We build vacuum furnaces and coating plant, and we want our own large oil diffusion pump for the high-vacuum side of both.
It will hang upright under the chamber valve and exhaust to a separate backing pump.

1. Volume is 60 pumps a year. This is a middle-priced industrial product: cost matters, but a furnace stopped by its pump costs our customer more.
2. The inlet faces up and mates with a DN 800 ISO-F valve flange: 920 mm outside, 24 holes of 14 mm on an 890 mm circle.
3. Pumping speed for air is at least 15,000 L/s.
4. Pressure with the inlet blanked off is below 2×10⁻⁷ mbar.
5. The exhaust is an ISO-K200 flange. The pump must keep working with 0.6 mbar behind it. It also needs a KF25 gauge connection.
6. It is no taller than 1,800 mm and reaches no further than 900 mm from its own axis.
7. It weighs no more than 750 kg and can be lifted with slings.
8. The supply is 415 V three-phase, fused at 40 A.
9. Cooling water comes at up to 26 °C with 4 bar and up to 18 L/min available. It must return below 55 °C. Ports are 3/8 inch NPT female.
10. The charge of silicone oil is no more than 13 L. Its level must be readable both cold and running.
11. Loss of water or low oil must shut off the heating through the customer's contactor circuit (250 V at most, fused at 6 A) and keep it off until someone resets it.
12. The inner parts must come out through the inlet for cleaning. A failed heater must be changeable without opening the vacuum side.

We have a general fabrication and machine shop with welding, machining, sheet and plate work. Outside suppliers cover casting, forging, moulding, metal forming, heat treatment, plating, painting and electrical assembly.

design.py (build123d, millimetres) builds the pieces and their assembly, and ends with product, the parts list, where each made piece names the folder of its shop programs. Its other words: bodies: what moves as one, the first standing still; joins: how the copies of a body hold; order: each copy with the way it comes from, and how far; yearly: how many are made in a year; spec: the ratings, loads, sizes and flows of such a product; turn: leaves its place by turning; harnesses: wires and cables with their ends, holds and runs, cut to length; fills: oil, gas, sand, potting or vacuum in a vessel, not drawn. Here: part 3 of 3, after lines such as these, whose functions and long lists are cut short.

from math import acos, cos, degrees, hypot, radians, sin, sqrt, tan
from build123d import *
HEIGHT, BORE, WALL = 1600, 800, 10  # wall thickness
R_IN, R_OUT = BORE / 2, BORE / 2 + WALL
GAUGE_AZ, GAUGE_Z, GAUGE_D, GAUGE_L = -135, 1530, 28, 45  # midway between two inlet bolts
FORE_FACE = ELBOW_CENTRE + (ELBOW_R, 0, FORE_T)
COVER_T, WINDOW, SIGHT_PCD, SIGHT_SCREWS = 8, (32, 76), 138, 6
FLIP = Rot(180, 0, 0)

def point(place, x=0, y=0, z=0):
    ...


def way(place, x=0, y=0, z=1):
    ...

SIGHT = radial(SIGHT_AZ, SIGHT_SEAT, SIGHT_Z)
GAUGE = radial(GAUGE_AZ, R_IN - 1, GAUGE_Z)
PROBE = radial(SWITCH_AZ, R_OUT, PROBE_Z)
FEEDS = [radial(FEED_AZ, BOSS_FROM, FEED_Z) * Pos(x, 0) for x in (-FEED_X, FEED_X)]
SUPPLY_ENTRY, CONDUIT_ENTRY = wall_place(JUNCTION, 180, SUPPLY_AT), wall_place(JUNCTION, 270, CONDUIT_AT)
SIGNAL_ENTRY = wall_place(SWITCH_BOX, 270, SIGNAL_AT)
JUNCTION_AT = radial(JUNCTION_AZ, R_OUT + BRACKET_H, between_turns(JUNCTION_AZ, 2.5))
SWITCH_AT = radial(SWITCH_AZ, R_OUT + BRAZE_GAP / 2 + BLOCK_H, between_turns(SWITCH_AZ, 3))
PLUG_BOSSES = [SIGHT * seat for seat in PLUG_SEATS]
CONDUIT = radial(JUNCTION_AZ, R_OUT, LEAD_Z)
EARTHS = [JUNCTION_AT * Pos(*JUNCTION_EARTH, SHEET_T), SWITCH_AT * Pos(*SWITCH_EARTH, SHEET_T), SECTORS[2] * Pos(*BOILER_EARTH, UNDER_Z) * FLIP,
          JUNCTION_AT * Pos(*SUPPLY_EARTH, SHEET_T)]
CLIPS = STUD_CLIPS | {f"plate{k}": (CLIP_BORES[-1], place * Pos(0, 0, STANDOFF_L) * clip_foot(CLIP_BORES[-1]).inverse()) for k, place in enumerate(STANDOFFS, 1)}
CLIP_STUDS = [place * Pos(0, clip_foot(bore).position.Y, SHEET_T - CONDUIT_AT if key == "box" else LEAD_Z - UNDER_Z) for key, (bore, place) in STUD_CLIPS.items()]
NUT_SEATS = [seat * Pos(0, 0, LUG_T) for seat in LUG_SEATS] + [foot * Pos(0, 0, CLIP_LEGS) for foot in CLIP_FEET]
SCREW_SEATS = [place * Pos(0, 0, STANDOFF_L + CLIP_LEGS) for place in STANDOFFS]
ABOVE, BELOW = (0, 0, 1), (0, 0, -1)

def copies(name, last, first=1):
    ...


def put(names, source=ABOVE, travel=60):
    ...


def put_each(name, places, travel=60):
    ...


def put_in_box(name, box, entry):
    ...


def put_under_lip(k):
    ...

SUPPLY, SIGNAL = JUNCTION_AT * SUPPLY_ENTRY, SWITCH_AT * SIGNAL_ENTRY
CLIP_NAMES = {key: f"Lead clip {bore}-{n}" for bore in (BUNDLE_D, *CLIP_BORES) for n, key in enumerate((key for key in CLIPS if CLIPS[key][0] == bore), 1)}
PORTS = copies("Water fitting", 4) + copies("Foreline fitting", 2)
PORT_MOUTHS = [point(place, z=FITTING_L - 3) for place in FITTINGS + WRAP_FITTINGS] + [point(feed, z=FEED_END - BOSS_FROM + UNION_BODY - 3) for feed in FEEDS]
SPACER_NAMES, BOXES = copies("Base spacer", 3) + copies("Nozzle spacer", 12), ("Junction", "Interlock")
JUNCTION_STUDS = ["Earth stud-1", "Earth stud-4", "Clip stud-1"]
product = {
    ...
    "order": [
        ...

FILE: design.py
        *[put(copies(name, 2), FEEDS[0]) for name in ("Tube O-ring", "Follower", "Gland nut", "Tube coupling")],
        # Seals and ports
        *[put(name, SIGHT) for name in ("Glass O-ring-1", "Sight glass-1", "Glass cushion-1", "Sight cover-1", copies("Cover screw", SIGHT_SCREWS))],
        *put_each("Plug O-ring", PLUG_BOSSES, travel=30), *put_each("Oil plug", PLUG_BOSSES, travel=30),
        put(["Centring ring-1", "Centring ring seal-1"], GAUGE), put("Blank flange-1", GAUGE), put("Inlet O-ring-1"),
        put("KF clamp front-1", way(GAUGE, 1, 0, 0)), put("KF clamp rear-1", way(GAUGE, -1, 0, 0)),
        # Heaters
        *[put(copies(name, 6), BELOW, 150) for name in ("Heater", "Crush plate", "Clamping plate")],
        *[put(copies(name, 18), BELOW, 150) for name in ("Clamp washer", "Clamp nut")], put(copies("Clip standoff", 6), BELOW, 150),
        # Conduit, boxes and switches
        put("Conduit-1", CONDUIT), put("Conduit locknut-1", CONDUIT * FLIP, 15),
        {"group": "junction", "steps": [
            {"put": ["Junction box-1"]}, put(JUNCTION_STUDS, JUNCTION_AT, 130), put(copies("Clinch nut", 2), JUNCTION_AT * FLIP), *map(put_under_lip, (3, 4, 5, 6)),
            put("Terminal block-1", JUNCTION_AT, 130), put(copies("Terminal screw", 2), JUNCTION_AT, 130),
            put("Supply gland-1", SUPPLY), put_in_box("Supply locknut-1", JUNCTION_AT, SUPPLY_ENTRY)]},
        {"put": ["@junction"], "path": [(0, 0, 15), way(JUNCTION_AT, z=150)]},
        put(copies("Toothed washer", 8, 5), JUNCTION_AT, 130), put(copies("Box screw", 4), JUNCTION_AT, 130),
        {"put": ["Conduit locknut-2"], "path": [(0, 0, 10), way(JUNCTION_AT, z=30), (0, 0, 10), way(JUNCTION_AT, z=90)]}, put("Boiler cut-out-1", PROBE),
        {"group": "interlock", "steps": [{"put": ["Interlock box-1"]}, put("Earth stud-2", SWITCH_AT), *map(put_under_lip, (7, 8))]},
        *[put(name, SWITCH_AT) for name in ("@interlock", "Interlock terminals-1", copies("Block screw", 2), "Water thermostat-1", copies("Screw M3", 2))],
        put("Signal gland-1", SIGNAL), put_in_box("Signal locknut-1", SWITCH_AT, SIGNAL_ENTRY),
        # Wiring: the harnesses are drawn in, the clips are closed round the leads, and lugs and clips get their nuts
        *put_each("Backing nut", CLIP_STUDS), *put_each("Toothed washer", EARTHS, travel=140),
        *[put(CLIP_NAMES[key], place) for key, (_, place) in CLIPS.items()],
        *put_each("Lead washer", NUT_SEATS + SCREW_SEATS), *put_each("Lead nut", NUT_SEATS), put(copies("Clip screw", 6), BELOW, 150),
        *put_each("Earth nut", EARTHS * 2, travel=140),
        *[{"group": f"{box} cover", "steps": [{"put": [f"{box} gasket-1"]}, put(f"{box} lid-1", at), *reset]} for box, at, reset in zip(
            BOXES, (JUNCTION_AT, SWITCH_AT), ([], [put("Reset button-1", SWITCH_AT), put("Reset nut-1", SWITCH_AT * FLIP)]))],
        *[put(name, JUNCTION_AT) for name in ("@Junction cover", copies("Lid washer", 4), copies("Lid screw", 4))],
        *[put(name, SWITCH_AT) for name in ("@Interlock cover", copies("Lid washer", 6, 5), copies("Lid screw", 6, 5))],
        *[put(name, BELOW, 80) for name in (copies("Cover nut", 3), "Insulation-1", "Bottom cover-1", copies("Cover washer", 3), copies("Cover nut", 6, 4))],
    ],
    "fills": [{"in": "Shell-1", "of": "silicone oil", "litres": 11.3}],  # it lies 23 deep on the boiler plate and in the sight housing
    "spec": {
        "mates": [["Foreline flange-1", "ISO-K200 flange", FORE_FACE, ABOVE], ["Gauge port-1", "KF25 flange", point(GAUGE, z=GAUGE_L), way(GAUGE)],
                  ["Inlet flange-1", "ISO-F800 flange", (0, 0, HEIGHT), ABOVE], *[[name, "3/8 NPT"] for name in PORTS + copies("Tube coupling", 2)]],
        "vacuum": ["Shell-1", "Inlet flange-1", "Boiler plate-1", "Foreline stub-1", "Elbow-1", "Foreline flange-1", "Gauge port-1", "Sight housing-1", "Sight glass-1"],
        "mbar": 7e-8, "volts": 415, "watts": 24000, "grams": 650000,
        "hot": {name: 650 for name in copies("Heater", 6)},
        "loads": [{"in": name, "bar": 4} for name in ("Upper coil inlet-1", "Lower coil inlet-1", "Foreline coil-1", "Cold cap tube-1")],
        "flows": [*[{"of": "water", "bar": 4, "in": a, "out": b, "bore": 9} for a, b in zip(PORT_MOUTHS[::2], PORT_MOUTHS[1::2])],
                  {"of": "air", "in": (R_IN - 100, 0, HEIGHT - 10), "out": FORE_FACE - (0, 0, 10), "bore": 20}],  # the pumped gas
    },
}
